**Compact recirculating laboratory chiller**

**Who and why**
- Chemists running a rotary evaporator or small instrument, now cooled with tap water or dry ice.
- They need a slim cabinet that pumps cold liquid through the load and takes it back.

**Volume and maker**
- 600 a year.
- We have sheet-metal, tube, machining, welding and assembly shops, and regular suppliers of mouldings, castings, rubber, electronics and refrigeration components.

**Performance**
- Coolant settable from 0 to −35 °C, held within 0.2 K.
- Cooling: 400 W with coolant at 20 °C; 60 W left for the load at −35 °C after 2 m of insulated hose. Room at 20 °C.
- Coolant: water-glycol or ethanol. Reservoir takes at least 1.25 L, with the level readable from the front.
- Glass condensers are connected: never more than 1 bar.

**Size and place**
- At most 230 wide, 500 deep and 530 mm high over everything fixed to it.
- At most 25 kg.
- Other instruments stand against both sides.

**Connections**
- Customer's hoses: 12 mm bore, at the rear.
- Mains 120 to 240 V through a loose IEC C13 cord; at most 400 W.

**Use and service**
- Pulling a hose off the stopped chiller must not empty the reservoir.
- Coolant drains at the rear without tilting.
- Air filter cleaned monthly, without tools.
- Fans and power supply replaceable without draining coolant or opening the refrigerant circuit.

**Safety**
- IEC 61010-1 and IEC 61010-2-011.
- Refrigerant with a GWP below 150; if flammable, at most 150 g.
- Cooling stops on lost coolant flow or excess refrigerant pressure, even if the controller fails.
- A 12 mm test finger reaches nothing live or moving.

## Design

**A cold end at −35 °C in a 230 mm slot**

The cold end decides the machine. I size for −40 °C, so that −35 °C still holds with a dusty filter. A two-stage cascade would reach that easily, but needs a second compressor and a second charge. One compressor on propane (R290) can do it: propane boils at −42 °C, has a negligible GWP, and I expect to need about 60 g. Isobutane boils at −12 °C; its vapour would be far too thin here.

I choose a bought 24 V variable-speed rotary compressor of 4.8 cc. At 6,500 rpm it sweeps 0.52 L/s. Boiling at −44 °C, the vapour weighs about 2.2 g/L, so 1.1 g/s is the ceiling. At a pressure ratio near 12 I count on 0.72 g/s, about 190 W. The chiller's own gains take perhaps 70 W and the hoses 35 W, leaving 85 W. At 20 °C coolant, 1.5 g/s at about 300 J/g gives 450 W.

These two flows differ by a factor of two, and a plain capillary can't suit both. Mine has a 1.0 mm bore for about 2.5 g/s, with a solenoid valve before it, pulsed open roughly 60% of the time when warm and 30% when cold. Two thermistors on the evaporator give the superheat that trims it.

The evaporator is a bought brazed plate unit, 73 x 191 mm. A coil in the tank is simpler, but 450 W at 10 K and 400 W/m²K needs 0.11 m², or 4.5 m of 8 mm tube. That takes 0.22 L out of the tank and ties brazed refrigerant joints to a vessel I want to lift in whole.

**Air from front to back**

Neighbours block both sides, so air enters at the front and leaves at the rear. The condenser stands behind the grille: 52 aluminium fins of 44 x 256 mm, about 1.06 m² after the tube holes. It must reject 450 W plus the compressor's 240 W. At some 40 W/m²K that is a 16 K mean difference. Two 120 mm fans cover 240 mm of the core's height; a single 172 mm fan would leave a third of it poorly swept. I expect 250 m³/h together, which the heat warms by 8 K. The 80 rear slots total 132 cm², so air leaves at 5.3 m/s. They are the tightest part of the path.

**Wet side, dry side**

The centrifugal pump needs a flooded inlet, so the tank belongs above it. With its inlet tail the pump is 96 mm high. A tank beside the compressor would have to stand on legs over the pump and would use up the floor as well. I put the tank on a shelf at the top, with pump, compressor and evaporator below.

A steel partition 35 mm left of centre divides the space under the shelf. Power supply, relay, driver and control board stand on its left; everything cold stands on its right. This matters because 13 mm of foam doesn't stop sweating at −40 °C. The foam resists 0.37 m²K/W and the air film 0.125, so in a 20 °C room the foam's surface sits near 5 °C, below the usual dew point. The shelf's edges turn up, its open holes lie over the wet side, and a drip tray with its own drain lies under the evaporator. Pump and accumulator stand mostly in front of the tray, so their drips fall on the base. The shelf's corners can't be folded shut, and through them a large spill would run down on the dry side. Near the mains that could mean shock or an ethanol fire, so four bars, sawn from 6 mm ABS sheet and bedded in sealant, close them. If the level tube comes off, its 3 mm stub lets out some 9 ml/s, which the shelf's 20 mm drain hole takes at a depth of about 2 mm. What the tray can't pass on runs off the base's open edges, nearly 30 mm below the lowest mains terminal.

The tank is 138 mm across and 108 mm high inside, 1.6 L, filled to 1.45 L. The liquid then stands 97 mm deep. The supply and return ports lie about 10 mm above that surface, measured to the bottom of their bores, so an open port lets in air instead of letting out coolant. A pulled hose that hangs low can still siphon the tank through the load. The drain port is level with the evaporator's lower port. A clear tube in the fascia's corner shows the level.

**Stopping without the controller**

A 24 bar pressure switch and a 0.5 L/min flow switch sit in series with the coil of the relay that powers the compressor driver. Either one drops the relay, whatever the software does. The pump has its own feed and starts first.

I take 25 bar as the refrigerant load case. Of the straight tubes that we make ourselves, the 7.94 mm suction line with its 0.7 mm wall is the most stressed: 2.5 MPa x 7.24 / 1.4 = 13 MPa, against some 200 MPa tensile strength.

**Made 600 times a year**

Moulds and press tools have little to do at this volume, so the case and chassis are cut and folded sheet: 1.5 mm for base, bulkhead, partition and shelf, 1 mm for the outer panels. Chassis threads are tapped collars, 2.8 mm deep, and thin outer panels get clinch nuts. The grille needs webs wider than the sheet is thick and holes clear of its bends.

The tank is 304 sheet, rolled and TIG-welded. Each fitting has a 2 mm step in diameter, so its shoulder squares it before welding. Collar, cap and port bushes are turned from acetal, which also insulates the lid and rear panel from cold steel. Refrigerant lines are CNC-bent soft copper, with bends of about two diameters and loops that absorb the compressor's shaking. The drip tray is vacuum-formed. Compressor, driver, valve, evaporator, pump, fans, supply, sensors and hoses are bought.

Assembly starts with the base, tray and compressor. The condenser arrives on its bulkhead and the evaporator on its partition. With all three screwed down, the lines are brazed, leak-tested, evacuated and charged. Pump, shelf, tank, rear panel and hoses follow, then the electrics and the fans. Display, front panel, sides, lid and grille close it.

**Against the brief**

The model below still lacks two changes asked for in this text, the air bleeds and the sealed mains switch; both hold up its release.

Size is met: 211 mm wide over the handles' screw heads, 450 deep over the drain nozzle, 477 high over the cap. Mass is an estimate of 19 kg, to be weighed. With only a pull handle, lifting would need hands under the base; fingers could be crushed or the chiller dropped. So each side has a webbing handle that hangs flat. Its half of the weight is 93 N. At four times that, 373 N, its two M4 screws press on the 1 mm panel with 47 MPa, and the panel's three screws into the base with 31 MPa, against some 140 MPa for yield. The handles are to be tested at that load.

Cooling at both ends, the 0 to −35 °C range and the 0.2 K are to be tested. At −40 °C the suction side runs at 0.93 bar absolute, so a leak there would draw in air. The reservoir is met at 1.45 L, with a visible level. Both coolants suit the wetted stainless steel, silicone, EPDM, acetal and PPS; the flow of glycol, which is thick at −35 °C, is to be tested. Coolant pressure is met for a load on the same bench: the pump's 0.6 bar, or 0.65 with the denser glycol, and 0.05 bar from the tank's height make 0.7 bar, against 1 bar.

The 12 mm hose tails and the C14 inlet for the mains cord meet the connections, and the wide-range supply takes 120 to 240 V. Compressor, pump, fans, valve and control take about 288 W at 24 V; at 85% supply efficiency that is 340 W from the mains. The driver's own loss comes on top, but could reach 52 W before the total passes 400 W: met on paper.

Front-to-rear air meets the rule on neighbours. The pulled hose is not met, even at the normal fill: each port needs an air bleed to the tank's top, its bore to be tested, at the cost of some flow. That change includes moving the flow switch to the return line, or the supply port's bleed could hold it closed with the load blocked. Draining works without tilting but is not complete: the return hose dips below the tank and keeps about 14 ml, and a little stays in the pump, in the level tube and below the evaporator's lower port. The filter is met: the grille pulls off four magnets. Fans and supply are met: both come out to the left once the lid and left panel are off. For the fans the right panel comes off too, because two of their shroud's screws are reached from that side. The side panels' own screws are driven from the side. From below, the chiller would have to stand over the bench's edge for that, and could fall.

GWP is met, at about 3 against 150; the 60 g charge, against 150 g, is to be confirmed at the first filling. The independent stop is met by its wiring, with trip points to be tested. The finger rule is met: grille holes are 7 mm and rear slots 5 mm wide. The notch for pulling the grille admits a fingertip, but only to the space before the condenser. The IEC standards are not met yet: the mains switch isn't sealed, and in a propane leak its spark could light the gas. It must give way to a sealed switch proved safe in propane; the part, its place and its wiring have to be worked out. All else in both standards is to be tested, above all a propane leak.

One small annoyance remains: the filler cap takes 4.5 turns.

design.py (build123d, millimetres) builds the pieces and their assembly, and ends with product, the parts list, where each made piece names the folder of its shop programs. Its other words: bodies: what moves as one, the first standing still; joins: how the copies of a body hold; joints: a tree, each at 0 in the pose drawn; holds_by: the pair that keeps a setting, or hand, or load; stops: copies that meet at the end of a range; order: each copy with the way it comes from, and how far; show: about six seconds of the product at work; comes_out: pulls right out; yearly: how many are made in a year; spec: the ratings, loads, sizes and flows of such a product; harnesses: wires and cables with their ends, holds and runs, cut to length; fills: oil, gas, sand, potting or vacuum in a vessel, not drawn. Part 1 of 3:

FILE: design.py
"""Compact recirculating laboratory chiller: 450 W, 0 to -40 C, 60 g of R290."""
import math

from build123d import *

# Case. Its panels share one origin: the floor under the middle of the front face.
WIDTH, DEPTH, HEIGHT = 200, 410, 455
SKIN, PLATE = 1, 1.5  # outer panels, chassis
FOOT_H, FOOT_X, FOOT_IN = 10, 85, 22
HALF, BOTTOM = WIDTH / 2, FOOT_H - SKIN
TOP = BOTTOM + HEIGHT
FRONT_R, REAR_R = 8, 5
FRONT_SEAM, REAR_SEAM, SEAM = 33, 388, 0.5
FASCIA_Z, WRAP = 314.5, 15  # the grille ends under the fascia and wraps this far back
LID_DROP, LID_FLANGE, LID_PLAY = 13.5, (10.5, 404.5), 0.25
VENT_D, VENT_PITCH, VENT_COUNT = 7, (8.25, 9.1), (22, 30)
VENT_TOP = 298.5
HANDLE_Y, HANDLE_Z, HANDLE, HANDLE_EYES, WEBBING = 215, 390, (150, 80), [(-62.5, 28), (62.5, 28)], (25, 2.5)
SIGHT_SLOT, GAUGE_D, GAUGE_WALL = (332, 452), 14, 2
GAUGE_L = SIGHT_SLOT[1] - SIGHT_SLOT[0] + 2
SCREEN, SCREEN_Z, SCREEN_EDGE = (162, 270, 1.5), 166.5, (10.5, 5.5)
FINGER_NOTCH, GRILLE_PIN_X = (11.5, 26), 60
SLOT, SLOT_PITCH, SLOT_COUNT, SLOT_Z = (5, 34), (8, 38), (20, 4), 205  # rear air outlet, well above the mains inlet

# Display
WINDOW, WINDOW_R, WINDOW_Z = (172, 84), 3, 394.5
MASK_T, FILM_T = 1.5, 0.5
DIGIT, DIGIT_PITCH, STROKE, SLANT = (23, 38), 30.5, 4, 4
DISPLAY, DISPLAY_AT = (3 * DIGIT_PITCH, 44, 11), (4, 15.5)
KEY_D, KEY_PITCH, KEY_Y, ELECTRODE_D = 9, 22.4, -31, 10
KEYS = [((k - 2.5) * KEY_PITCH, KEY_Y) for k in range(6)]
LAMPS = [(-47, 27.5), (-47, 16.5), (-45, -15), (-2, -15)]
BOARD_T = 1.6
DISPLAY_BOARD, DISPLAY_HOLES, DISPLAY_POST, DISPLAY_PLUG = (146, 94), (136, 84), 20, (-62, 5)

# Chassis
FLANGE = 18
DECK, SHELF_Z, SHELF_HALF = FOOT_H + PLATE, 316.5, HALF - SKIN  # the side panels lie against the shelf
BULKHEAD_Y, BULKHEAD_HALF = FRONT_SEAM + PLATE, 90
PARTITION_X, PARTITION_Y = -35, (144, 392)
DAM_H, FRONT_DAM, REAR_DAM = 6, [(64, 38), (96, 38), (96, 42), (64, 42)], [(96, 364), (96, 372), (72, 406), (66, 406)]  # across the shelf's corners, under the sight tube
COLLAR_H, CLINCH_D = 1.3, 4.2  # tapped collars; holes for M3 clinch parts
CLEAR = {3: 3.6, 4: 4.8}  # ISO 273 coarse, for holes across bends
GROMMET_D, POST_L, MAGNET, WASHER_T, COLD_STUD = 20, 25, (12, 5), 1, 25
TRAY, TRAY_R, TRAY_DRAFT, TRAY_XY, TRAY_DRAIN, TRAY_HOLE = (114, 156, 6), 8, 3, (23.5, 326.5), (0, 64), 10

# Condenser: two staggered rows of 5/16 tube
TUBE_D, LINE_D, TUBE_WALL = 7.94, 6.35, 0.7
TUBE_PITCH, TUBES, LOW_TUBE, LAP = 25, 20, 49.5, 7
HAIRPIN_WALL, FIN_HOLE, EXPANDED_BORE = 0.8, 8.15, 6.6  # the hairpins are laced in loose, then expanded
ROW_PITCH = TUBE_PITCH * math.cos(math.radians(30))
FIN, FIN_T, FIN_PITCH, FINS = (44, 256), 0.15, 2.5, 52
CORE_HALF, CORE_Y, CORE_Z = 65, 60, LOW_TUBE + (TUBES - 1) * TUBE_PITCH / 4
TUBE_END, SHROUD_Y, SHROUD_HALF = 71, 104, 82
TUBE_HOLES = [((k % 2 - 0.5) * ROW_PITCH, (k - (TUBES - 1) / 2) * TUBE_PITCH / 2) for k in range(TUBES)]
FAN_S, FAN_T, FAN_PITCH, FAN_BORE, FAN_HUB, FAN_FLANGE = 120, 38, 105, 115.6, 54, 5
FAN_Z = (CORE_Z - 62, CORE_Z + 62)

# Refrigerant circuit
MOUNT_R, MOUNT, MOUNT_HOLE, MOUNT_SLEEVE, MOUNT_STUD = 45, (16, 15), 10, 22, 30
COMPRESSOR, ACCUMULATOR_X, SOCKET_Z, SERVICE_Z, LOOP_Z = Vector(25, 190, DECK + MOUNT[1]), 52, 152, 102, (115, 195)
LINE_X, LINE_R, SUCTION_R, TEE_Z, DRIER_Y, DRIER_L = 87, 12.5, 18, 240, 118, 80
VALVE_L, CLIP_Y, CLIP_ARM, CLIP_LEGS, PILLAR_L = 62, (241, 146), 11, 2.4, (40, 30)  # clips on the valve and on the discharge line
CAPILLARY_D, CAPILLARY_BORE, COIL_R, COIL_PITCH, COIL_TURNS, COIL_Y, CAPILLARY_R = 2.4, 1, 13, 2.8, 13, 268, 12  # 2.5 g/s when fed
FOAM, GRIP = 13, 0.975  # foam is cut a little under the size that it goes round
EVAPORATOR, EVAPORATOR_R, EVAPORATOR_PORTS, EVAPORATOR_STUDS = (73, 191, 2 * FOAM), 16, (40, 154), 110
EVAPORATOR_AT = Plane.YZ.shift_origin((0, 328, LOW_TUBE + EVAPORATOR_PORTS[1] / 2)).offset(PARTITION_X + FOAM).location
GAS_STUB, WATER_STUB = 24, 38

# Tank and coolant circuit
TANK_Y, TANK_D, TANK_H, TANK_Z = 232, 140, 108, SHELF_Z + FOAM
TANK_TOP = TANK_Z + PLATE + TANK_H
OUTLET, RETURN, PROBE, LEVEL = (0, 0), (28, 39), (43, -25), (5, -50)
PROBE_L, LEVEL_L, BAFFLE = 50, 72, (26, 36, 10)  # the level switch trips 55 above the floor, with probe and baffles well covered
TANK_STUDS = [(55 * math.cos(a), 55 * math.sin(a)) for a in map(math.radians, (0, 120, 240))]  # all on the wet side of the partition
STUB_D, STUB_L, BOSS_D, BOSS_L, SPACER_D = 12, 40, 24, 15, 10
WELD_STEP, WELD_PLAY = 2, 0.2  # each fitting's spigot is this much smaller than its shoulder, and its hole this much larger
SIGHT_D, SIGHT_L, SIGHT_TAIL, SIGHT_HOSE, SIGHT_Z, SIGHT_LOW = 8, 32, 15, 5, 9, 324.5
SIGHT_ANGLE, ELBOW_R, ELBOW_H = math.degrees(math.atan2(HALF - FRONT_R, TANK_Y - FRONT_R)), 55, 19
JACKET_BORE, JACKET_H, JACKET_HOLE, JACKET_HOLE_Z = TANK_D * GRIP, TANK_H + 2 * (PLATE + FOAM), 9.2, SIGHT_Z + PLATE + FOAM
HOSE_BORE, HOSE_D, HOSE_R, TAIL, WATERWAY, SLEEVE = 10, 14, 35, 20, 8, 6
TEE_ARM, FLOW_D, FLOW_L, FLOW_Z, RISERS_Y = 7, 18, 30, 277, 336
PUMP_Z, PUMP_D, PUMP_FOOT, PUMP_STUDS, PAD_T = 247, 48, (64, 30), 50, 2
PORT_AF, PORT_HEX, DRAIN_HEX, PORT_D, PORT_PITCH, PORT_THREAD = 22, 6, 18, 16, 1.5, 17
BUSH_D, BUSH_T, BUSH_SPIGOT, BUSH_BORE = 30, 3, (19, 0.8), 16.5  # keeps the cold ports off the panel
PORT_TAIL, PORT_Z, PORT_X, DRAIN_X = 12, 442, (70, -8), 72  # tails for 12 mm hose, above the liquid; the drain lies lowest
DRAIN_VALVE, PORT_NUT = (5, 17), 8  # the heights of its hexagon and its nozzle
G14_D, G14_PITCH, G14_DRILL, G14_DEPTH, SEAL_T = 13.157, 1.337, 11.8, 12, 2  # G1/4, ISO 228

# Filler
COLLAR_D, COLLAR_T, CAP_D, CAP_TOP_D, CAP_H, CAP_RIM = 80, 5, 61, 57, 7.5, 3
COLLAR_SPIGOT, COLLAR_PITCH, COLLAR_DROP, COLLAR_BORE, COLLAR_NUT = 60, 1.5, 8, 52.4, (76, 6)
GASKET, GASKET_GAP = (78, 1), 0.8
NECK_D, NECK_L, NECK_RING, NECK_GROOVE = 52, TOP + COLLAR_T - TANK_TOP, (50, 1.5), (2, 4)
CAP_THREAD, CAP_PITCH, CAP_END, CAP_HOLLOW, CAP_VENT = 42, 2, 16, 25, 1  # the tank breathes through the vent
SEAL_BORE, SEAL_DEPTH, ORING, ORING_GROOVE, CAP_RELIEF = 44, 7, (39.34, 2.62), (1.5, 4.9), (6.5, 9.5)  # AS568-129, greased, squeezed 11%

# Electrics
SUPPLY, SUPPLY_HOLES, SUPPLY_PLATE, SUPPLY_PLATE_HOLES = (215, 115, 30), (150, 50), (248, 64), (232, 40)
RELAY, RELAY_EAR = (26, 26, 25), 21
CONTROL_BOARD, CONTROL_HOLES, CONTROL_POST = (100, 75), (90, 65), 10
PLUGS = {"display": (-26, 30), "driver": (-5, 30), "probe": (8, 30), "level": (20, 30), "pressure": (32, 30),
         "power": (30, -32), "pump": (8, -30), "fan 1": (-4, -30), "fan 2": (-16, -30), "valve": (-28, -30),
         "flow": (42, 14), "relay": (42, -6), "boiling": (-42, -7), "suction": (-42, -16)}
INLET_CUT, INLET_SCREWS = (27.5, 47.5), 40  # IEC 60320 C14 with fuse and switch
SADDLE, TIE_ARM, TIE_FOOT, ARROW = (8, 10, 4), 10, 2, (5.6, 1.2, 2)  # nylon mounts for ties 2.5 or 3.6 wide; the arrowhead's diameter, slit and length
LOW_RUN, TOP_RUN, RISER_RUN, REAR_RUN, MAINS_RUN, VALVE_RUN = 28, 304, 271, 387, -64, 122  # where the bundles lie

UP, DOWN, LEFT, RIGHT, FRONT, BACK = (0, 0, 1), (0, 0, -1), (-1, 0, 0), (1, 0, 0), (0, -1, 0), (0, 1, 0)
LOW, HIGH = (Align.CENTER, Align.CENTER, Align.MIN), (Align.CENTER, Align.CENTER, Align.MAX)
SIDES = (-1, 1)


def at(point, axis=UP, x_dir=None):
    return Plane(origin=point, x_dir=x_dir, z_dir=axis).location


def grid(place, dx, dy):
    return [place * Pos(i * dx / 2, j * dy / 2) for i in SIDES for j in SIDES]


def lifted(places, height):
    return [place * Pos(0, 0, height) for place in places]


# Where units sit
TANK_AT = Pos(0, TANK_Y, TANK_Z)
NECK_AT = Pos(0, TANK_Y, TOP + COLLAR_T)
WINDOW_AT = at((0, 0, WINDOW_Z), FRONT, RIGHT)
DISPLAY_BOARD_AT = WINDOW_AT * Pos(0, 0, DISPLAY_POST - BULKHEAD_Y)
HANDLE_AT = [at((s * HALF, HANDLE_Y, HANDLE_Z), (s, 0, 0), (0, s, 0)) for s in SIDES]
CORE_AT = at((0, CORE_Y, CORE_Z), RIGHT, BACK)
FAN_AT = [at((0, SHROUD_Y + SKIN + FAN_T, z), FRONT, RIGHT) for z in FAN_Z]
SUPPLY_AT = at((PARTITION_X - 2 * PLATE, 207, 170), LEFT, DOWN)
RELAY_AT = at((PARTITION_X - PLATE, 300, 181), LEFT, FRONT)
CONTROL_AT, DRIVER_AT = [at((PARTITION_X - CONTROL_POST, 330, z), LEFT, FRONT) for z in (127, 235)]
PUMP_AT = Pos(0, TANK_Y, PUMP_Z)
PAD_AT = at((PARTITION_X, TANK_Y, PUMP_Z - 40), RIGHT, BACK)
INLET_AT = at((-62, DEPTH, 58), BACK, LEFT)
BUSH_AT = [at((x, DEPTH, z), BACK) for x, z in ((PORT_X[0], PORT_Z), (PORT_X[1], PORT_Z), (DRAIN_X, LOW_TUBE))]
PORT_AT = lifted(BUSH_AT, BUSH_T)
DRAIN_AT = PORT_AT[2] * Pos(0, 0, DRAIN_HEX + SEAL_T)
TRAY_AT = Pos(*TRAY_XY, DECK)
VALVE_AT = Pos(LINE_X, DRIER_Y + DRIER_L - LAP + VALVE_L / 2, LOW_TUBE)
EARTH_AT, LUG_T, LUG_L, NUT_H = [Pos(-80, 300, FOOT_H), at((-85, DEPTH, 104), FRONT, LEFT)], 0.8, 21, 3.2  # studs in the base and the rear panel
LUG_AT = [EARTH_AT[0] * Pos(0, 0, PLATE + WASHER_T), EARTH_AT[1] * Pos(0, 0, SKIN + WASHER_T)]  # from the inlet, each under its own nut
LUG_AT += [LUG_AT[0] * Pos(0, 0, LUG_T + NUT_H + WASHER_T) * Rot(0, 0, 180)]  # to the supply
GROMMET_AT = [at((DISPLAY_PLUG[0], FRONT_SEAM, WINDOW_Z + DISPLAY_PLUG[1]), FRONT), at((-12, 128, SHELF_Z)),
              *[at((PARTITION_X, y, z), RIGHT) for y, z in ((272, 288), (160, 294), (364, 294))]]
STUB_AT = [TANK_AT * at((*p, PLATE), DOWN) for p in (OUTLET, RETURN)]
BOSS_AT = [TANK_AT * at((*p, PLATE), DOWN) for p in (PROBE, LEVEL)]
TOWARD_GAUGE = TANK_AT * Rot(0, 0, -SIGHT_ANGLE)
SIGHT_AT = TOWARD_GAUGE * at((0, 2 * SKIN - TANK_D / 2, PLATE + SIGHT_Z), FRONT, RIGHT)
ELBOW_AT = TOWARD_GAUGE * Pos(0, -ELBOW_R, PLATE + TANK_H)
ELBOW_XY = tuple((Pos(-TANK_AT.position) * ELBOW_AT).position)[:2]
GAUGE_XY = (FRONT_R - HALF + 0.1, FRONT_R + 0.1)  # in the fascia's corner, with room for coat and glue
TANK_STUD_AT = [TANK_AT * at(p, DOWN) for p in TANK_STUDS]
EVAPORATOR_STUD_AT = [EVAPORATOR_AT * at((0, s * EVAPORATOR_STUDS / 2), DOWN) for s in SIDES]
PUMP_STUD_AT = [PAD_AT * Pos(s * PUMP_STUDS / 2, 0) for s in SIDES]
RELAY_STUD_AT = RELAY_AT * Pos(RELAY_EAR, 0)

# Tie points: z stands out of the sheet, x runs along the wires. Mounts snap into holes, or sit on flush studs where the far side is taken
DRY, WET = (PARTITION_X - PLATE, LEFT), (PARTITION_X, RIGHT)  # the partition's faces
PUSH_MOUNTS = {
    **{name: at((x, y, DECK), UP, way) for name, x, y, way in (
        ("mains 1", MAINS_RUN, 318, BACK), ("mains 2", MAINS_RUN, 284, BACK), ("valve 1", 74, 192, BACK), ("valve 2", 40, VALVE_RUN, LEFT), ("valve 3", -20, VALVE_RUN, LEFT))},
    "bulkhead": at((-30, BULKHEAD_Y, 375), BACK, RIGHT), "shelf": at((GROMMET_AT[1].position.X, 80, SHELF_Z), UP, BACK),
    **{name: at((DRY[0], y, z), DRY[1], way) for name, y, z, way in (
        ("front", 205, LOW_RUN, BACK), ("terminals", 243, LOW_RUN, BACK), ("riser 1", RISER_RUN, 57, UP), ("riser 2", RISER_RUN, 140, UP), ("riser 3", 274, 222, UP),
        ("top 1", 195, TOP_RUN, BACK), ("top 2", 255, TOP_RUN, BACK), ("top 3", 320, TOP_RUN, BACK), ("rear 1", REAR_RUN, 235, UP), ("rear 2", REAR_RUN, 140, UP))}}
TIE_MOUNTS = {name: at((x, y, z), out, way) for name, (x, out), y, z, way in (
    ("motors 1", WET, 232, 160, FRONT), ("motors 2", WET, 269, 245, UP), ("tank", WET, 163, 255, DOWN), ("evaporator", WET, 364, 260, UP),
    ("loads", DRY, 305, 81, BACK), ("boards", DRY, 360, 181, BACK))}
PUSH_AT = list(PUSH_MOUNTS.values())
TIE_STUD_AT = [p * Pos(0, TIE_ARM) for p in TIE_MOUNTS.values()]

# Screwed joints: each place lies between the two pieces, with z toward the screw's head
FEET = [at((s * FOOT_X, y, FOOT_H), DOWN) for s in SIDES for y in (FOOT_IN, DEPTH - FOOT_IN)]
SIDE_FIX = [at((s * (HALF - SKIN), y, DECK + 9.5), (s, 0, 0)) for s in SIDES for y in (70, 210, 350)]
HANDLE_FIX = [place * Pos(*eye) for place in HANDLE_AT for eye in HANDLE_EYES]
BULKHEAD_FIX = [at((s * 60, FRONT_SEAM + 11, DECK), DOWN) for s in SIDES]
PARTITION_FIX = [at((PARTITION_X - 11, y, z), way) for z, way in ((DECK, DOWN), (SHELF_Z - PLATE, UP)) for y in (151, 380)]
SHELF_FIX = [at((s * 55, BULKHEAD_Y, SHELF_Z + 9.5), FRONT) for s in SIDES]
REAR_FIX = [at((s * 60, DEPTH - SKIN, z + 9.5), BACK) for z in (DECK, SHELF_Z) for s in SIDES]
CORE_FIX, SHROUD_FIX = [[at((s * 75.5, y, CORE_Z + dz), way) for s in SIDES for dz in (-90, 90)] for y, way in ((BULKHEAD_Y, FRONT), (SHROUD_Y, BACK))]
POST_FIX = [at((s * 82, FRONT_SEAM, z), FRONT) for s in SIDES for z in (22, 308.5)]
LID_FIX = [at((s * HALF, y, TOP - 7.5), (s, 0, 0)) for y in (19.5, 397.5) for s in SIDES]
FAN_FIX = [p for place in FAN_AT for p in grid(place * Pos(0, 0, FAN_T), FAN_PITCH, FAN_PITCH)]
SUPPLY_FIX = grid(SUPPLY_AT * Rot(180, 0, 0), *SUPPLY_HOLES)
PLATE_FIX = grid(SUPPLY_AT * Pos(0, 0, -PLATE), *SUPPLY_PLATE_HOLES)
INLET_FIX = [INLET_AT * Pos(s * INLET_SCREWS / 2, 0) for s in SIDES]
MOUNTS = [Pos(COMPRESSOR) * Rot(0, 0, a) * Pos(MOUNT_R, 0) for a in (90, 210, 330)]
PILLAR_FIX = [at((LINE_X - CLIP_ARM, y, z + way[2] * rise), Vector(way) * s)  # at the base, its clip, the shelf, its clip
              for y, length, z, way in zip(CLIP_Y, PILLAR_L, (DECK, SHELF_Z - PLATE), (UP, DOWN)) for rise, s in ((0, -1), (length, 1))]
CONTROL_FIX = grid(CONTROL_AT, *CONTROL_HOLES) + grid(DRIVER_AT, *CONTROL_HOLES)
DISPLAY_FIX = grid(DISPLAY_BOARD_AT, *DISPLAY_HOLES)

# Centre lines of tubes and hoses, from corner to corner
GAS_IN, GAS_OUT, WATER_IN, WATER_OUT = [p.position for p in grid(EVAPORATOR_AT * Pos(0, 0, EVAPORATOR[2]), *EVAPORATOR_PORTS)]
CORE_OUT, CORE_IN = [(CORE_AT * Pos(*TUBE_HOLES[k], TUBE_END - LAP)).position for k in (0, -1)]
RISER_Y = COMPRESSOR.Y - 2 * LINE_R
HAIRPIN = [(-TUBE_PITCH / 2, 0, TUBE_END), (-TUBE_PITCH / 2, 0, -TUBE_END - TUBE_PITCH / 2), (TUBE_PITCH / 2, 0, -TUBE_END - TUBE_PITCH / 2), (TUBE_PITCH / 2, 0, TUBE_END)]
RETURN_BEND = [(-TUBE_PITCH / 2, 0, 0), (-TUBE_PITCH / 2, 0, TUBE_PITCH), (TUBE_PITCH / 2, 0, TUBE_PITCH), (TUBE_PITCH / 2, 0, 0)]
DISCHARGE_LOOP = [(COMPRESSOR.X, COMPRESSOR.Y, SOCKET_Z - LAP), (COMPRESSOR.X, COMPRESSOR.Y, 182), (LINE_X, COMPRESSOR.Y, 182),
                  (LINE_X, COMPRESSOR.Y, 100), (LINE_X, RISER_Y, 100), (LINE_X, RISER_Y, TEE_Z - 5)]
DISCHARGE_LINE = [(LINE_X, RISER_Y, TEE_Z + 5), (LINE_X, RISER_Y, CORE_IN.Z), (LINE_X, CORE_IN.Y, CORE_IN.Z), CORE_IN]
LIQUID_LINE = [CORE_OUT, (LINE_X, CORE_OUT.Y, LOW_TUBE), (LINE_X, DRIER_Y + LAP, LOW_TUBE)]
CAPILLARY_START, COIL_END = VALVE_AT.position + (0, VALVE_L / 2 - LAP, 0), Vector(LINE_X - COIL_TURNS * COIL_PITCH, COIL_Y, LOW_TUBE)
CAPILLARY_TAIL = [COIL_END, (COIL_END.X, GAS_IN.Y, LOW_TUBE), GAS_IN + (GAS_STUB - LAP, 0, 0)]
SUCTION_LINE = [GAS_OUT + (GAS_STUB - LAP, 0, 0), *[(ACCUMULATOR_X, GAS_OUT.Y - legs * 2 * SUCTION_R, z) for legs, z in (
    (0, GAS_OUT.Z), (0, LOOP_Z[0]), (1, LOOP_Z[0]), (1, LOOP_Z[1]), (2, LOOP_Z[1]), (2, SOCKET_Z - LAP))]]
ACCUMULATOR = Vector(SUCTION_LINE[-1][:2])
SERVICE_AT = at(ACCUMULATOR + (24, 0, SERVICE_Z), RIGHT)  # the low side's port
THERMISTOR_AT = [at(p + (FOAM + 1.5, 0, 0), RIGHT, BACK) for p in (GAS_IN, GAS_OUT)]  # boiling and suction temperature
STUB_Z, PORT_Y, NUT_Y = TANK_Z + PLATE - STUB_L + TAIL, DEPTH + BUSH_T - PORT_THREAD, DEPTH - SKIN - BUSH_T - PORT_NUT
HOSE_TEE, RETURN_XY, RETURN_LOW = Vector(DRAIN_X, WATER_IN.Y, LOW_TUBE), (RETURN[0], TANK_Y + RETURN[1]), STUB_Z - TAIL - HOSE_R
RISER = [Vector(80, WATER_OUT.Y, WATER_OUT.Z), Vector(PORT_X[0], RISERS_Y, PORT_Z)]  # of the supply
FLOW_AT, RISER_HOLE = [at(RISER[0] + (RISER[1] - RISER[0]) * (z - WATER_OUT.Z) / (PORT_Z - WATER_OUT.Z), RISER[1] - RISER[0], LEFT) for z in (FLOW_Z, SHELF_Z)]
HOSES = {  # the evaporator fills from below, so that it vents and drains by itself
    "Feed hose": [(0, TANK_Y, STUB_Z), (0, TANK_Y, PUMP_Z + 14)],
    "Delivery hose": [(26, TANK_Y, PUMP_Z), (83, TANK_Y, PUMP_Z), HOSE_TEE - (0, TEE_ARM + TAIL + 30, 0), HOSE_TEE - (0, TEE_ARM, 0)],
    "Inlet hose": [HOSE_TEE - (TEE_ARM, 0, 0), WATER_IN + (WATER_STUB - TAIL, 0, 0)],
    "Drain hose": [HOSE_TEE + (0, TEE_ARM, 0), (DRAIN_X, PORT_Y, LOW_TUBE)],
    "Outlet hose": [WATER_OUT + (WATER_STUB - TAIL, 0, 0), RISER[0], (FLOW_AT * Pos(0, 0, -FLOW_L / 2)).position],
    "Supply hose": [(FLOW_AT * Pos(0, 0, FLOW_L / 2)).position, RISER[1], (PORT_X[0], PORT_Y, PORT_Z)],
    "Return hose": [(*RETURN_XY, STUB_Z), (*RETURN_XY, RETURN_LOW), (PORT_X[1], RISERS_Y, RETURN_LOW), (PORT_X[1], RISERS_Y, PORT_Z), (PORT_X[1], PORT_Y, PORT_Z)]}
SLEEVES = {  # they run on over clips, tee and flow switch, and are glued to the foam at each end
    "Delivery": [(PUMP_D * GRIP / 2 + SLEEVE, TANK_Y, PUMP_Z), *HOSES["Delivery hose"][1:3], (DRAIN_X, NUT_Y, LOW_TUBE)],
    "Supply": [WATER_OUT + (FOAM, 0, 0), *RISER, (PORT_X[0], NUT_Y, PORT_Z)],
    "Return": [(*RETURN_XY, SHELF_Z - PLATE), *HOSES["Return hose"][1:4], (PORT_X[1], NUT_Y, PORT_Z)]}
SIGHT_TOP = TANK_TOP + ELBOW_H  # the tube's upper end opens into the tank's roof, so it traps no air
SIGHT_TUBE = [*[(SIGHT_AT * Pos(0, 0, out)).position for out in (SIGHT_L - SIGHT_TAIL, 45)], (*GAUGE_XY, SIGHT_LOW), (*GAUGE_XY, SIGHT_TOP),
              (ELBOW_AT * Pos(0, -SIGHT_HOSE, ELBOW_H)).position]

# Where leads leave their units, along z; those of fan, flow switch and thermistor in the unit's own frame
COMPRESSOR_LEAD, PUMP_LEAD, VALVE_LEAD = at(COMPRESSOR + (-24, 0, 114), LEFT), PUMP_AT * at((0, -12, -62), DOWN), VALVE_AT * at((-9, -8, 18), LEFT)
PRESSURE_LEAD, SENSOR_LEAD = at((LINE_X - 63, RISER_Y, TEE_Z), LEFT), lifted(BOSS_AT, BOSS_L + SEAL_T + 25)
FAN_LEAD, FLOW_LEAD, THERMISTOR_LEAD = at((-FAN_S / 2, 0, FAN_FLANGE / 2), LEFT), at((HOSE_D / 2 + SLEEVE + 1, 0, 0), RIGHT), at((STUB_D / 2 + 2, 3, 4), BACK)
REED_D, LEAD_HOLE = 8, 3


def route(corners, radius):
    """Straights through the corners with an arc at each; one radius, or one for each corner."""
    p = [Vector(c) for c in corners]
    edges, last = [], p[0]
    for a, b, c, r in zip(p, p[1:], p[2:], radius if isinstance(radius, list) else [radius] * len(p)):
        u, v = (b - a).normalized(), (c - b).normalized()
        back = r * math.tan(math.radians(u.get_angle(v)) / 2)
        if (b - u * back - last).length > 0.001:
            edges.append(Edge.make_line(last, b - u * back))
        last = b + v * back
        if r:
            edges.append(Edge.make_tangent_arc(b - u * back, u, last))
    return Wire(edges + [Edge.make_line(last, p[-1])])


def tube(path, d, bore):
    with BuildPart() as part:
        with BuildSketch(Plane(path @ 0, z_dir=path % 0)):
            Circle(d / 2)
            Circle(bore / 2, mode=Mode.SUBTRACT)
        sweep(path=path)
    return part.part


def folded(plane, corners, t, start, end, radius=None):
    """Sheet of thickness t folded inside these corners, which run anticlockwise, and drawn along the plane's normal."""
    with BuildPart() as part:
        with BuildSketch(plane.offset(start)):
            with BuildLine():
                add(route(corners, radius or 2 * t))
                offset(amount=t, side=Side.LEFT)
            make_face()
        extrude(amount=end - start, dir=plane.z_dir)
    return part.part


def outline(profile):
    """A profile of (radius, z) or (radius, z, fillet) as a line in the XZ plane."""
    return route([(p[0], 0, p[1]) for p in profile], [p[2] if len(p) > 2 else 0 for p in profile[1:]])


def turned(profile):
    with BuildPart() as part:
        revolve(Face(outline(profile + profile[:1])), Axis.Z)
    return part.part


def ring(d, bore, height, start=0):
    return turned([(bore / 2, start), (d / 2, start), (d / 2, start + height), (bore / 2, start + height)])


def barbs(d, root, way=1, length=TAIL):
    """A hose tail's profile from its tip to its root."""
    r, tip = d / 2, root + way * length
    teeth = [p for k in range(int(length // 7) + 1) for p in ((r * 1.12, tip - way * (5 * k + 3.5)), (r, tip - way * (5 * k + 5)))]
    return [(r - 0.3, tip), *teeth[:4 if length < TAIL else 6], (r, root)]


def holes(places, d, depth=4):
    with Locations(*places):
        Cylinder(d / 2, 2 * depth, mode=Mode.SUBTRACT)


def collars(places, d):
    with Locations(*places):
        Cylinder((d + PLATE) / 2, PLATE + COLLAR_H, align=HIGH)
    holes(places, d)


def cut_box(x, y, z):
    with Locations((x[0], y[0], z[0])):
        Box(x[1] - x[0], y[1] - y[0], z[1] - z[0], align=Align.MIN, mode=Mode.SUBTRACT)


def hexagon(across, height, start=0, mode=Mode.ADD):
    add(Solid.extrude(Face(Wire.make_polygon([Vector(across / math.sqrt(3), 0, start).rotate(Axis.Z, 60 * k) for k in range(6)])), (0, 0, height)), mode=mode)


# ---- Case

def make_front_panel():
    with BuildPart() as part:
        add(folded(Plane.XY, [(-76, FRONT_SEAM), (-HALF, FRONT_SEAM), (-HALF, 0), (HALF, 0), (HALF, FRONT_SEAM), (76, FRONT_SEAM)],
                   SKIN, BOTTOM, TOP - SKIN, [2 * SKIN, FRONT_R, FRONT_R, 2 * SKIN]))
        cut_box((-HALF, HALF), (0, WRAP), (0, FASCIA_Z))  # the grille's place
        cut_box((-HALF, HALF), (FRONT_R + 2, FRONT_SEAM), (TOP - 2 * SKIN, TOP))  # room for the lid's bends
        cut_box((3 - HALF, HALF - 3), (WRAP, FRONT_SEAM), (0, DECK + 4.5))  # room for the base
        for z in ((30, 300), (317, TOP)):  # leaves four ears on the inner flanges
            cut_box((-88, 88), (WRAP, FRONT_SEAM), z)
        cut_box((-HALF, SKIN - HALF), (WRAP, WRAP + FINGER_NOTCH[0]), (BOTTOM, BOTTOM + FINGER_NOTCH[1]))  # a fingertip gets behind the grille's edge
        with BuildSketch(WINDOW_AT):
            RectangleRounded(*WINDOW, WINDOW_R)
        extrude(amount=-SKIN, mode=Mode.SUBTRACT)
        with BuildSketch(Plane.XY.offset(SIGHT_SLOT[0])):  # level slot in the left corner
            with Locations((FRONT_R - HALF, FRONT_R)):
                Polygon((0, 4), (-12, 4), (-12, -12 * math.tan(math.radians(55))), (0, 0), align=None)
        extrude(amount=SIGHT_SLOT[1] - SIGHT_SLOT[0], dir=UP, mode=Mode.SUBTRACT)
        holes(POST_FIX, CLEAR[3])
        holes(LID_FIX[:2], CLINCH_D)
    return part.part


def make_grille():
    (across, down), (columns, rows) = VENT_PITCH, VENT_COUNT
    with BuildPart() as part:
        add(folded(Plane.XY, [(-HALF, WRAP - SEAM), (-HALF, 0), (HALF, 0), (HALF, WRAP - SEAM)], SKIN, BOTTOM, FASCIA_Z - SEAM, FRONT_R))
        holes([at(((i - (columns - 1) / 2) * across, 0, VENT_TOP - (j + i % 2 / 2) * down), FRONT) for i in range(columns) for j in range(rows)], VENT_D)
    return part.part


def make_rear_panel():
    """Its returns show beside the side panels."""
    with BuildPart() as part:
        add(folded(Plane.XY, [(HALF, REAR_SEAM), (HALF, DEPTH), (-HALF, DEPTH), (-HALF, REAR_SEAM)], SKIN, BOTTOM, TOP - SKIN, REAR_R))
        cut_box((-HALF, HALF), (REAR_SEAM, DEPTH - REAR_R), (TOP - 2 * SKIN, TOP))  # room for the lid's bends
        with BuildSketch(at((0, DEPTH, SLOT_Z), BACK, LEFT)):
            with GridLocations(*SLOT_PITCH, *SLOT_COUNT):
                SlotOverall(SLOT[1], SLOT[0], rotation=90)
        with BuildSketch(INLET_AT):
            Rectangle(*INLET_CUT)
        extrude(amount=-SKIN, mode=Mode.SUBTRACT)
        holes(BUSH_AT, BUSH_SPIGOT[0] + 0.5)
        holes(REAR_FIX, CLEAR[4])
        holes(EARTH_AT[1:], 4)
        holes(INLET_FIX + LID_FIX[2:], CLINCH_D)
    return part.part


def make_right_panel():
    front, rear = FRONT_SEAM + SEAM, REAR_SEAM - SEAM
    with BuildPart() as part:
        add(folded(Plane.XY, [(HALF - 9, front), (HALF, front), (HALF, rear), (HALF - 9, rear)], SKIN, DECK + SEAM, TOP - 2 * SKIN))
        add(folded(Plane.XZ, [(HALF - FLANGE, BOTTOM), (HALF, BOTTOM), (HALF, FLANGE)], SKIN, 2 * SKIN - rear, -front - 2 * SKIN))  # flanges
        holes(SIDE_FIX + HANDLE_FIX, CLEAR[4])
        holes(FEET, 23, SKIN)
    return part.part


def make_left_panel():
    with BuildPart() as part:
        add(make_right_panel().mirror(Plane.YZ))
    return part.part


def make_lid():
    edge = HALF + LID_PLAY + SKIN
    with BuildPart() as part:
        with BuildSketch(Plane.XY.offset(TOP)) as top:
            Rectangle(WIDTH - 2 * SKIN, DEPTH, align=(Align.CENTER, Align.MIN))
            fillet(top.vertices().group_by(Axis.Y)[0], FRONT_R - SKIN)
            fillet(top.vertices().group_by(Axis.Y)[-1], REAR_R - SKIN)
        extrude(amount=-SKIN)
        add(folded(Plane.XZ, [(edge, TOP - LID_DROP), (edge, TOP), (-edge, TOP), (-edge, TOP - LID_DROP)], SKIN, -LID_FLANGE[1], -LID_FLANGE[0]))
        fillet(part.edges().filter_by(Axis.X).group_by(Axis.Z)[0], 1.5)
        holes(LID_FIX, CLEAR[3])
        holes([Pos(0, TANK_Y, TOP)], COLLAR_SPIGOT + 1)
    return part.part


def make_window():
    with BuildPart() as part:
        with BuildSketch():
            RectangleRounded(WINDOW[0] - 2 * SEAM, WINDOW[1] - 2 * SEAM, WINDOW_R - SEAM)
        extrude(amount=-SKIN)
    return part.part


def make_light_mask():
    """Black sheet behind the window; the lit symbols are plain openings"""
    with BuildPart() as part:
        with BuildSketch():
            RectangleRounded(WINDOW[0] + 2, WINDOW[1] + 16, WINDOW_R)
            with Locations(DISPLAY_AT):
                Rectangle(DISPLAY[0] + 2, DISPLAY[1] + 2, mode=Mode.SUBTRACT)
            with Locations(*LAMPS):
                RectangleRounded(5, 5, 1, mode=Mode.SUBTRACT)
            with Locations(KEYS[0], *KEYS[4:]):
                Circle(KEY_D / 2 - 0.5, mode=Mode.SUBTRACT)
            with Locations(KEYS[1]):
                SlotOverall(KEY_D, 3, mode=Mode.SUBTRACT)
            for key, way in zip(KEYS[2:4], (90, -90)):
                with Locations(key):
                    RegularPolygon(KEY_D / 2 + 0.5, 3, rotation=way, mode=Mode.SUBTRACT)
        extrude(amount=-MASK_T)
    return part.part


def make_diffuser():
    with BuildPart() as part:
        with BuildSketch():
            RectangleRounded(2 * KEYS[-1][0] + 16, WINDOW[1] + 4, WINDOW_R)
            with Locations(DISPLAY_AT):
                Rectangle(DISPLAY[0] + 2, DISPLAY[1] + 2, mode=Mode.SUBTRACT)
        extrude(amount=-FILM_T)
    return part.part


def make_gauge_glass():
    """A clear tube that closes the level slot and holds the sight tube; its mitred ends let that bend away."""
    r = GAUGE_D / 2
    with BuildPart() as part:
        add(ring(GAUGE_D, GAUGE_D - 2 * GAUGE_WALL, GAUGE_L + GAUGE_D, -GAUGE_L / 2 - r))
        for s in SIDES:
            split(bisect_by=Plane((0, 0, s * GAUGE_L / 2), z_dir=(1, 0, -s)))
    return part.part


# ---- Chassis

def make_base():
    side, rear, rim = HALF - SKIN, DEPTH - SKIN, DECK + FLANGE
    with BuildPart() as part:
        add(folded(Plane.XZ, [(-side, rim), (-side, FOOT_H), (side, FOOT_H), (side, rim)], PLATE, 3 - REAR_SEAM, -FRONT_SEAM - 3))
        add(folded(Plane.YZ, [(3, FOOT_H), (rear, FOOT_H), (rear, rim)], PLATE, 2 * PLATE - side, side - 2 * PLATE))
        cut_box((-HALF, -BULKHEAD_HALF), (rear - 2 * PLATE, DEPTH), (0, rim))
        cut_box((BULKHEAD_HALF, HALF), (rear - 2 * PLATE, DEPTH), (0, rim))
        collars(FEET + SIDE_FIX + REAR_FIX[:2], 4)
        holes(BULKHEAD_FIX + PARTITION_FIX[:2] + PILLAR_FIX[:1] + PUSH_AT[:5], CLEAR[4])
        holes(EARTH_AT[:1] + lifted(MOUNTS, -MOUNT[1]), 4)
        holes([TRAY_AT * Pos(TRAY_DRAIN)], TRAY_HOLE)
    return part.part


def tray_body(inset):
    with BuildPart() as part:
        with BuildSketch(Plane.XY.offset(TRAY[2])):
            RectangleRounded(TRAY[0] - 2 * inset, TRAY[1] - 2 * inset, TRAY_R - inset)
        extrude(amount=inset - TRAY[2], taper=TRAY_DRAFT)
        fillet(part.edges().group_by(Axis.Z)[0], 2 * SKIN - inset)
    return part.part


def make_drip_tray():
    """Under the evaporator, the hoses and the shelf's drain."""
    with BuildPart() as part:
        add(tray_body(0))
        add(tray_body(SKIN), mode=Mode.SUBTRACT)
        holes([Pos(TRAY_DRAIN)], TRAY_HOLE)
    return part.part


def make_bulkhead():
    back, top = FRONT_SEAM + FLANGE, TOP - SKIN
    with BuildPart() as part:
        add(folded(Plane.YZ, [(back, top), (FRONT_SEAM, top), (FRONT_SEAM, DECK), (back, DECK)], PLATE, -BULKHEAD_HALF, BULKHEAD_HALF))
        cut_box((-CORE_HALF, CORE_HALF), (0, back), (CORE_Z - FIN[1] / 2, CORE_Z + FIN[1] / 2))  # air opening
        for z in ((SIGHT_LOW - 6, SIGHT_LOW + 11), (SIGHT_TOP - 9, TOP)):  # notches, clear of the sight tube
            cut_box((-HALF, -68), (0, back), z)
        collars(BULKHEAD_FIX, 4)
        collars(POST_FIX, 3)
        holes(SHELF_FIX + CORE_FIX + PUSH_AT[5:6], CLEAR[4])
        holes(lifted(DISPLAY_FIX, -DISPLAY_POST), CLINCH_D)
        holes(GROMMET_AT[:1], GROMMET_D + 0.2)  # room for the coat
    return part.part


def make_shelf():
    """Its edges turn up and its open holes lie on the wet side, so a spill runs to the drip tray."""
    rear, under = DEPTH - SKIN, SHELF_Z - PLATE
    with BuildPart() as part:
        add(folded(Plane.YZ, [(BULKHEAD_Y, under + FLANGE), (BULKHEAD_Y, under), (rear, under), (rear, under + FLANGE)], PLATE, -88, 88))
        for x in ((-HALF, -70), (70, HALF)):  # room for the sight tube
            cut_box(x, (0, BULKHEAD_Y + 2 * PLATE), (under, TOP))
        add(folded(Plane.XZ, [(-SHELF_HALF, under + 12), (-SHELF_HALF, under), (SHELF_HALF, under), (SHELF_HALF, under + 12)],
                   PLATE, 2 * PLATE - REAR_SEAM, -BULKHEAD_Y - 2 * PLATE))
        collars(SHELF_FIX + REAR_FIX[2:], 4)
        holes(PARTITION_FIX[2:] + PILLAR_FIX[2:3] + lifted(TANK_STUD_AT, FOAM) + PUSH_AT[6:7], CLEAR[4])
        holes(lifted(STUB_AT, FOAM) + GROMMET_AT[1:2] + [Pos(0, 0, under - DECK) * TRAY_AT * Pos(TRAY_DRAIN)], GROMMET_D)
        holes([*lifted(BOSS_AT, FOAM), Pos(RISER_HOLE.position), Pos(PORT_X[1], RISERS_Y, SHELF_Z)], BOSS_D + 4)
    return part.part


def dam(corners):
    """A bar bedded in sealant; turned over, it serves the shelf's other side."""
    with BuildPart() as part:
        with BuildSketch():
            Polygon(*corners, align=None)
        extrude(amount=DAM_H / 2, both=True)
    return part.part


def make_front_dam():
    return dam(FRONT_DAM)


def make_rear_dam():
    return dam(REAR_DAM)


def make_partition():
    top, tip = SHELF_Z - PLATE, PARTITION_X - FLANGE
    with BuildPart() as part:
        add(folded(Plane.XZ, [(tip, DECK), (PARTITION_X, DECK), (PARTITION_X, top), (tip, top)], PLATE, -PARTITION_Y[1], -PARTITION_Y[0]))
        collars(PARTITION_FIX + PLATE_FIX, 4)
        holes(lifted(EVAPORATOR_STUD_AT, FOAM) + PUSH_AT[7:], CLEAR[4])
        holes(SUPPLY_FIX, 10)  # room for the screws' heads
        holes(lifted(CONTROL_FIX, -CONTROL_POST), CLINCH_D)
        holes([*PUMP_STUD_AT, RELAY_STUD_AT, *TIE_STUD_AT], 4)
        holes(GROMMET_AT[2:], GROMMET_D)
    return part.part


def make_supply_plate():
    """Carries the power supply, which comes out with it to the left."""
    with BuildPart() as part:
        with BuildSketch():
            RectangleRounded(*SUPPLY_PLATE, 3)
        extrude(amount=-PLATE)
        holes(grid(Pos(), *SUPPLY_HOLES) + grid(Pos(), *SUPPLY_PLATE_HOLES), CLEAR[4])
    return part.part


# ---- Condenser and refrigerant lines

def make_fin_pack():
    length = (FINS - 1) * FIN_PITCH + FIN_T
    with BuildPart() as part:
        with BuildSketch():
            Rectangle(*FIN)
            with Locations(*TUBE_HOLES):
                Circle(FIN_HOLE / 2, mode=Mode.SUBTRACT)
        extrude(amount=length)
        with BuildSketch(*[Plane.XY.offset(FIN_T + k * FIN_PITCH) for k in range(FINS - 1)]):  # air gaps, between collars and edge flanges
            Rectangle(FIN[0], FIN[1] - 2 * FIN_T)
            with Locations(*TUBE_HOLES):
                Circle(FIN_HOLE / 2 + FIN_T, mode=Mode.SUBTRACT)
        extrude(amount=FIN_PITCH - FIN_T, mode=Mode.SUBTRACT)
    return part.part


def end_plate(side):
    corners = [(side * x, y) for x, y in ((SHROUD_HALF, SHROUD_Y), (CORE_HALF, SHROUD_Y), (CORE_HALF, BULKHEAD_Y), (SHROUD_HALF, BULKHEAD_Y))]
    with BuildPart() as part:
        add(folded(Plane.XY, corners[::side], PLATE, CORE_Z - FIN[1] / 2 - 1, CORE_Z + FIN[1] / 2 + 1))
        holes([CORE_AT * Pos(*p, side * CORE_HALF) for p in TUBE_HOLES], FIN_HOLE)
        collars([p for p in CORE_FIX + SHROUD_FIX if p.position.X * side > 0], 4)
    return part.part


def make_left_end_plate():
    return end_plate(-1)


def make_right_end_plate():
    return end_plate(1)


def make_fan_shroud():
    """Its lips pass over the end plates and its studs are flush, so it slides out to the left with both fans."""
    back, lip, low, high = SHROUD_Y + SKIN, CORE_Y + FIN[0] / 2 + SEAM, CORE_Z - FIN[1] / 2 - 3, CORE_Z + FIN[1] / 2 + 3
    with BuildPart() as part:
        with Locations(at((0, back, CORE_Z), FRONT, RIGHT)):
            Box(2 * SHROUD_HALF, high - low - 4 * SKIN, SKIN, align=LOW)
        add(folded(Plane.YZ, [(lip, low), (back, low), (back, high), (lip, high)], SKIN, SEAM - CORE_HALF, CORE_HALF - SEAM))
        holes(lifted(FAN_AT, FAN_T), FAN_BORE)
        holes(FAN_FIX, 4)
        holes(SHROUD_FIX, CLEAR[4])
    return part.part


def line(corners, d=LINE_D, radius=LINE_R):
    return tube(route(corners, radius), d, d - 2 * TUBE_WALL)


def hairpin_blank():
    return tube(route(HAIRPIN, LINE_R), TUBE_D, TUBE_D - 2 * HAIRPIN_WALL)


def make_hairpin():
    start = -CORE_HALF - 2 * PLATE
    with BuildPart() as part:
        add(hairpin_blank())
        with Locations(*[(s * TUBE_PITCH / 2, 0, start) for s in SIDES]):  # the legs, as expanded
            Cylinder(FIN_HOLE / 2, TUBE_END - start, align=LOW)
            Cylinder(EXPANDED_BORE / 2, TUBE_END - start, align=LOW, mode=Mode.SUBTRACT)
    return part.part


def make_return_bend():
    return line(RETURN_BEND)


def make_discharge_loop():
    return line(DISCHARGE_LOOP)


def make_discharge_line():
    return line(DISCHARGE_LINE)


def make_liquid_line():
    return line(LIQUID_LINE)


def make_suction_line():
    return line(SUCTION_LINE, TUBE_D, SUCTION_R)


def make_capillary():
    coil = at((LINE_X, COIL_Y, LOW_TUBE - COIL_R), LEFT, UP) * Edge.make_helix(COIL_PITCH, COIL_PITCH, COIL_R)
    turns = [Pos(-k * COIL_PITCH, 0) * coil for k in range(COIL_TURNS)]
    path = Wire([Edge.make_line(CAPILLARY_START, coil @ 0), *turns, *route(CAPILLARY_TAIL, CAPILLARY_R).edges()])
    return tube(path, CAPILLARY_D, CAPILLARY_BORE)


def evaporator_foam(openings):
    with BuildPart() as part:
        with BuildSketch():
            RectangleRounded(EVAPORATOR[0] + 2 * FOAM, EVAPORATOR[1] + 2 * FOAM, EVAPORATOR_R + FOAM)
            add(openings, mode=Mode.SUBTRACT)
        extrude(amount=FOAM)
    return part.part

def make_evaporator_back_foam():
    return evaporator_foam(GridLocations(0, EVAPORATOR_STUDS, 1, 2) * Circle(SPACER_D * GRIP / 2))


def make_evaporator_ring_foam():
    return evaporator_foam(RectangleRounded(*EVAPORATOR[:2], EVAPORATOR_R))


def make_evaporator_front_foam():
    return evaporator_foam(GridLocations(*EVAPORATOR_PORTS, 2, 2) * Circle(STUB_D * GRIP / 2))


# ---- Tank

def disc(d, t, openings):
    with BuildPart() as part:
        Cylinder(d / 2, t, align=LOW)
        for places, size in openings:
            holes([Pos(p) for p in places], size, t)
    return part.part


def wrapper(bore, t, height, hole_d, hole_z):
    """A rolled wall with a hole toward -y; its seam lies toward +y."""
    with BuildPart() as part:
        add(ring(bore + 2 * t, bore, height))
        for r in (bore / 2 - 1, bore / 2 + t + 1):  # rolling narrows a hole inside and widens it outside
            with BuildSketch(at((0, -r, hole_z), FRONT, RIGHT)):
                Ellipse(hole_d * r / (bore + t), hole_d / 2)
        loft(mode=Mode.SUBTRACT)
    return part.part


def seat(d):
    return d - WELD_STEP + WELD_PLAY


def make_tank_floor():
    return disc(TANK_D, PLATE, [((OUTLET, RETURN), seat(STUB_D)), ((PROBE, LEVEL), seat(BOSS_D))])


def make_tank_shell():
    return wrapper(TANK_D - 2 * SKIN, SKIN, TANK_H, seat(SIGHT_D), SIGHT_Z)


def make_tank_top():
    return disc(TANK_D, PLATE, [([OUTLET], seat(NECK_D)), ([ELBOW_XY], seat(SIGHT_D))])


def make_tank_baffle():
    """A bridge over the outlet, against a vortex, and one over the return, against its jet."""
    x, y, z = BAFFLE[0] / 2, BAFFLE[1] / 2, BAFFLE[2]
    return folded(Plane.XZ, [(x, 0), (x, z), (-x, z), (-x, 0)], SKIN, -y, y)


def make_tank_floor_foam():
    return disc(JACKET_BORE, FOAM, [((OUTLET, RETURN), STUB_D * GRIP), ((PROBE, LEVEL), BOSS_D * GRIP), (TANK_STUDS, SPACER_D * GRIP)])


def make_tank_top_foam():
    return disc(JACKET_BORE, FOAM, [([OUTLET], NECK_D * GRIP), ([ELBOW_XY], JACKET_HOLE)])


def make_tank_jacket():
    return wrapper(JACKET_BORE, FOAM, JACKET_H, JACKET_HOLE, JACKET_HOLE_Z)


def make_pump_pad():
    with BuildPart() as part:
        with BuildSketch():
            RectangleRounded(*PUMP_FOOT, 3)
            with GridLocations(PUMP_STUDS, 0, 2, 1):
                Circle(CLEAR[4] / 2, mode=Mode.SUBTRACT)
        extrude(amount=PAD_T)
    return part.part


# ---- Turned pieces

SIGHT_BORE = 3
TANK_STUB = [*barbs(HOSE_BORE, STUB_L - TAIL), (STUB_D / 2, STUB_L - TAIL), (STUB_D / 2, 0)]
SIGHT_STUB = [*barbs(SIGHT_HOSE, SIGHT_L - SIGHT_TAIL, length=SIGHT_TAIL), (SIGHT_D / 2, SIGHT_L - SIGHT_TAIL), (SIGHT_D / 2, 0)]
BOSS = [(BOSS_D / 2 - 0.5, BOSS_L), (BOSS_D / 2, BOSS_L - 0.5), (BOSS_D / 2, 0)]
HEX_R, RELIEF_R, RELIEF_W = PORT_AF / math.sqrt(3) + 0.1, PORT_D / 2 - 1.1, 2.5
PORT_INSIDE = [*barbs(HOSE_BORE, -PORT_THREAD, -1), (PORT_D / 2 - 1, -PORT_THREAD), (PORT_D / 2, 1 - PORT_THREAD), (PORT_D / 2, 0), (HEX_R, 0)]
PORT_OUTSIDE = [*barbs(PORT_TAIL, PORT_HEX), (PORT_AF / 2 - 0.3, PORT_HEX), (HEX_R, PORT_HEX - 1.2)]
DRAIN_OUTSIDE = [(PORT_AF / 2 - 0.3, DRAIN_HEX), (HEX_R, DRAIN_HEX - 1.2)]
DRAIN_DRILLED = G14_DEPTH + 3
BUSH = [(BUSH_SPIGOT[0] / 2, -BUSH_SPIGOT[1]), (BUSH_SPIGOT[0] / 2, 0), (BUSH_D / 2, 0), (BUSH_D / 2, BUSH_T)]
NECK_OUTSIDE = [(NECK_D / 2 - 0.4, 0), (NECK_D / 2, -1), (NECK_D / 2, -NECK_L)]
NECK_MOUTH = [(SEAL_BORE / 2 + 0.6, 0), (SEAL_BORE / 2, -1.4), (SEAL_BORE / 2, -SEAL_DEPTH)]
COLLAR_UNDER = [(COLLAR_SPIGOT / 2 - 1, -COLLAR_DROP), (COLLAR_SPIGOT / 2, 1 - COLLAR_DROP), (COLLAR_SPIGOT / 2, GASKET_GAP), (COLLAR_D / 2, GASKET_GAP)]
COLLAR_RELIEF_D, COLLAR_RELIEF = COLLAR_SPIGOT - 2.2, GASKET_GAP - RELIEF_W
COLLAR_MOUTH = [(COLLAR_BORE / 2 + 0.5, -COLLAR_DROP), (COLLAR_BORE / 2, 1.5 - COLLAR_DROP)]
COLLAR_OVER = [(COLLAR_D / 2 - 3, COLLAR_T), (COLLAR_D / 2, COLLAR_T, 1.5), (COLLAR_D / 2, GASKET_GAP)]
CAP_LAND = SEAL_BORE / 2 - 0.1
CAP_UNDER = [(CAP_THREAD / 2 - 1.3, -CAP_END), (CAP_THREAD / 2, 1.3 - CAP_END), (CAP_THREAD / 2, -CAP_RELIEF[0]), (CAP_LAND, -CAP_RELIEF[0]), (CAP_LAND, 0), (CAP_D / 2, 0)]
CAP_OVER = [(CAP_TOP_D / 2 - 3, CAP_H), (CAP_TOP_D / 2, CAP_H, 1.5), (CAP_TOP_D / 2, CAP_RIM), (CAP_D / 2, CAP_RIM, 1), (CAP_D / 2, 0)]
CAP_RELIEF_D, CAP_ROOF = CAP_THREAD - 3, 4


def bored(profile, bore):
    return turned([(bore / 2, profile[0][1]), *profile, (bore / 2, profile[-1][1])])


def stepped(blank, d, start, length):
    """A fitting with a spigot, whose shoulder squares it on the tank for welding."""
    with BuildPart() as part:
        add(blank)
        add(ring(d + 1, d - WELD_STEP, length, start), mode=Mode.SUBTRACT)
    return part.part


def make_tank_stub():
    return stepped(bored(TANK_STUB, WATERWAY), STUB_D, 0, PLATE)


def make_sight_stub():
    return stepped(bored(SIGHT_STUB, SIGHT_BORE), SIGHT_D, 0, 2 * SKIN)


def make_sensor_boss():
    return stepped(bored(BOSS, G14_D), BOSS_D, 0, PLATE)


def port(outside):
    with BuildPart() as part:
        add(bored(PORT_INSIDE + outside[::-1], WATERWAY))
        add(ring(PORT_AF, 2 * RELIEF_R, RELIEF_W, -RELIEF_W), mode=Mode.SUBTRACT)
        hexagon(PORT_AF, 80, -40, Mode.INTERSECT)
    return part.part


def make_hose_port():
    return port(PORT_OUTSIDE)


def make_drain_port():
    floor = DRAIN_HEX - DRAIN_DRILLED
    with BuildPart() as part:
        add(port(DRAIN_OUTSIDE))
        add(turned([(0, DRAIN_HEX), (G14_D / 2, DRAIN_HEX), (G14_D / 2, DRAIN_HEX - G14_DEPTH), (G14_DRILL / 2, DRAIN_HEX - G14_DEPTH),
                    (G14_DRILL / 2, floor), (0, floor - G14_DRILL / 2 / math.tan(math.radians(70)))]), mode=Mode.SUBTRACT)
    return part.part


def make_port_bush():
    return bored(BUSH, BUSH_BORE)


def make_filler_neck():
    with BuildPart() as part:
        add(stepped(turned([*NECK_OUTSIDE, (CAP_THREAD / 2, -NECK_L), (CAP_THREAD / 2, -SEAL_DEPTH), *NECK_MOUTH[::-1]]), NECK_D, -NECK_L, PLATE))
        add(ring(NECK_D + 1, NECK_RING[0], NECK_GROOVE[1] - NECK_GROOVE[0], -NECK_GROOVE[1]), mode=Mode.SUBTRACT)
    return part.part


def make_fill_collar():
    """Its nut clamps it and the gasket to the lid; it slides over the neck's O-ring."""
    with BuildPart() as part:
        add(turned([*COLLAR_UNDER, COLLAR_OVER[1], (COLLAR_BORE / 2, COLLAR_T), *COLLAR_MOUTH[::-1]]))
        add(ring(COLLAR_D, COLLAR_RELIEF_D, RELIEF_W, COLLAR_RELIEF), mode=Mode.SUBTRACT)
    return part.part


def make_collar_nut():
    return ring(COLLAR_NUT[0], COLLAR_SPIGOT, COLLAR_NUT[1], -COLLAR_NUT[1])


def make_collar_gasket():
    return ring(GASKET[0], COLLAR_SPIGOT + 1, GASKET[1])


def make_fill_cap():
    with BuildPart() as part:
        add(bored(CAP_UNDER + CAP_OVER[-2::-1], CAP_VENT))
        for d, (near, far) in ((ORING[0], ORING_GROOVE), (CAP_RELIEF_D, CAP_RELIEF)):
            add(ring(CAP_D, d, far - near, -far), mode=Mode.SUBTRACT)
        with Locations((0, 0, CAP_H - CAP_ROOF)):
            Cylinder(CAP_HOLLOW / 2, CAP_H + CAP_END, align=HIGH, mode=Mode.SUBTRACT)
    return part.part
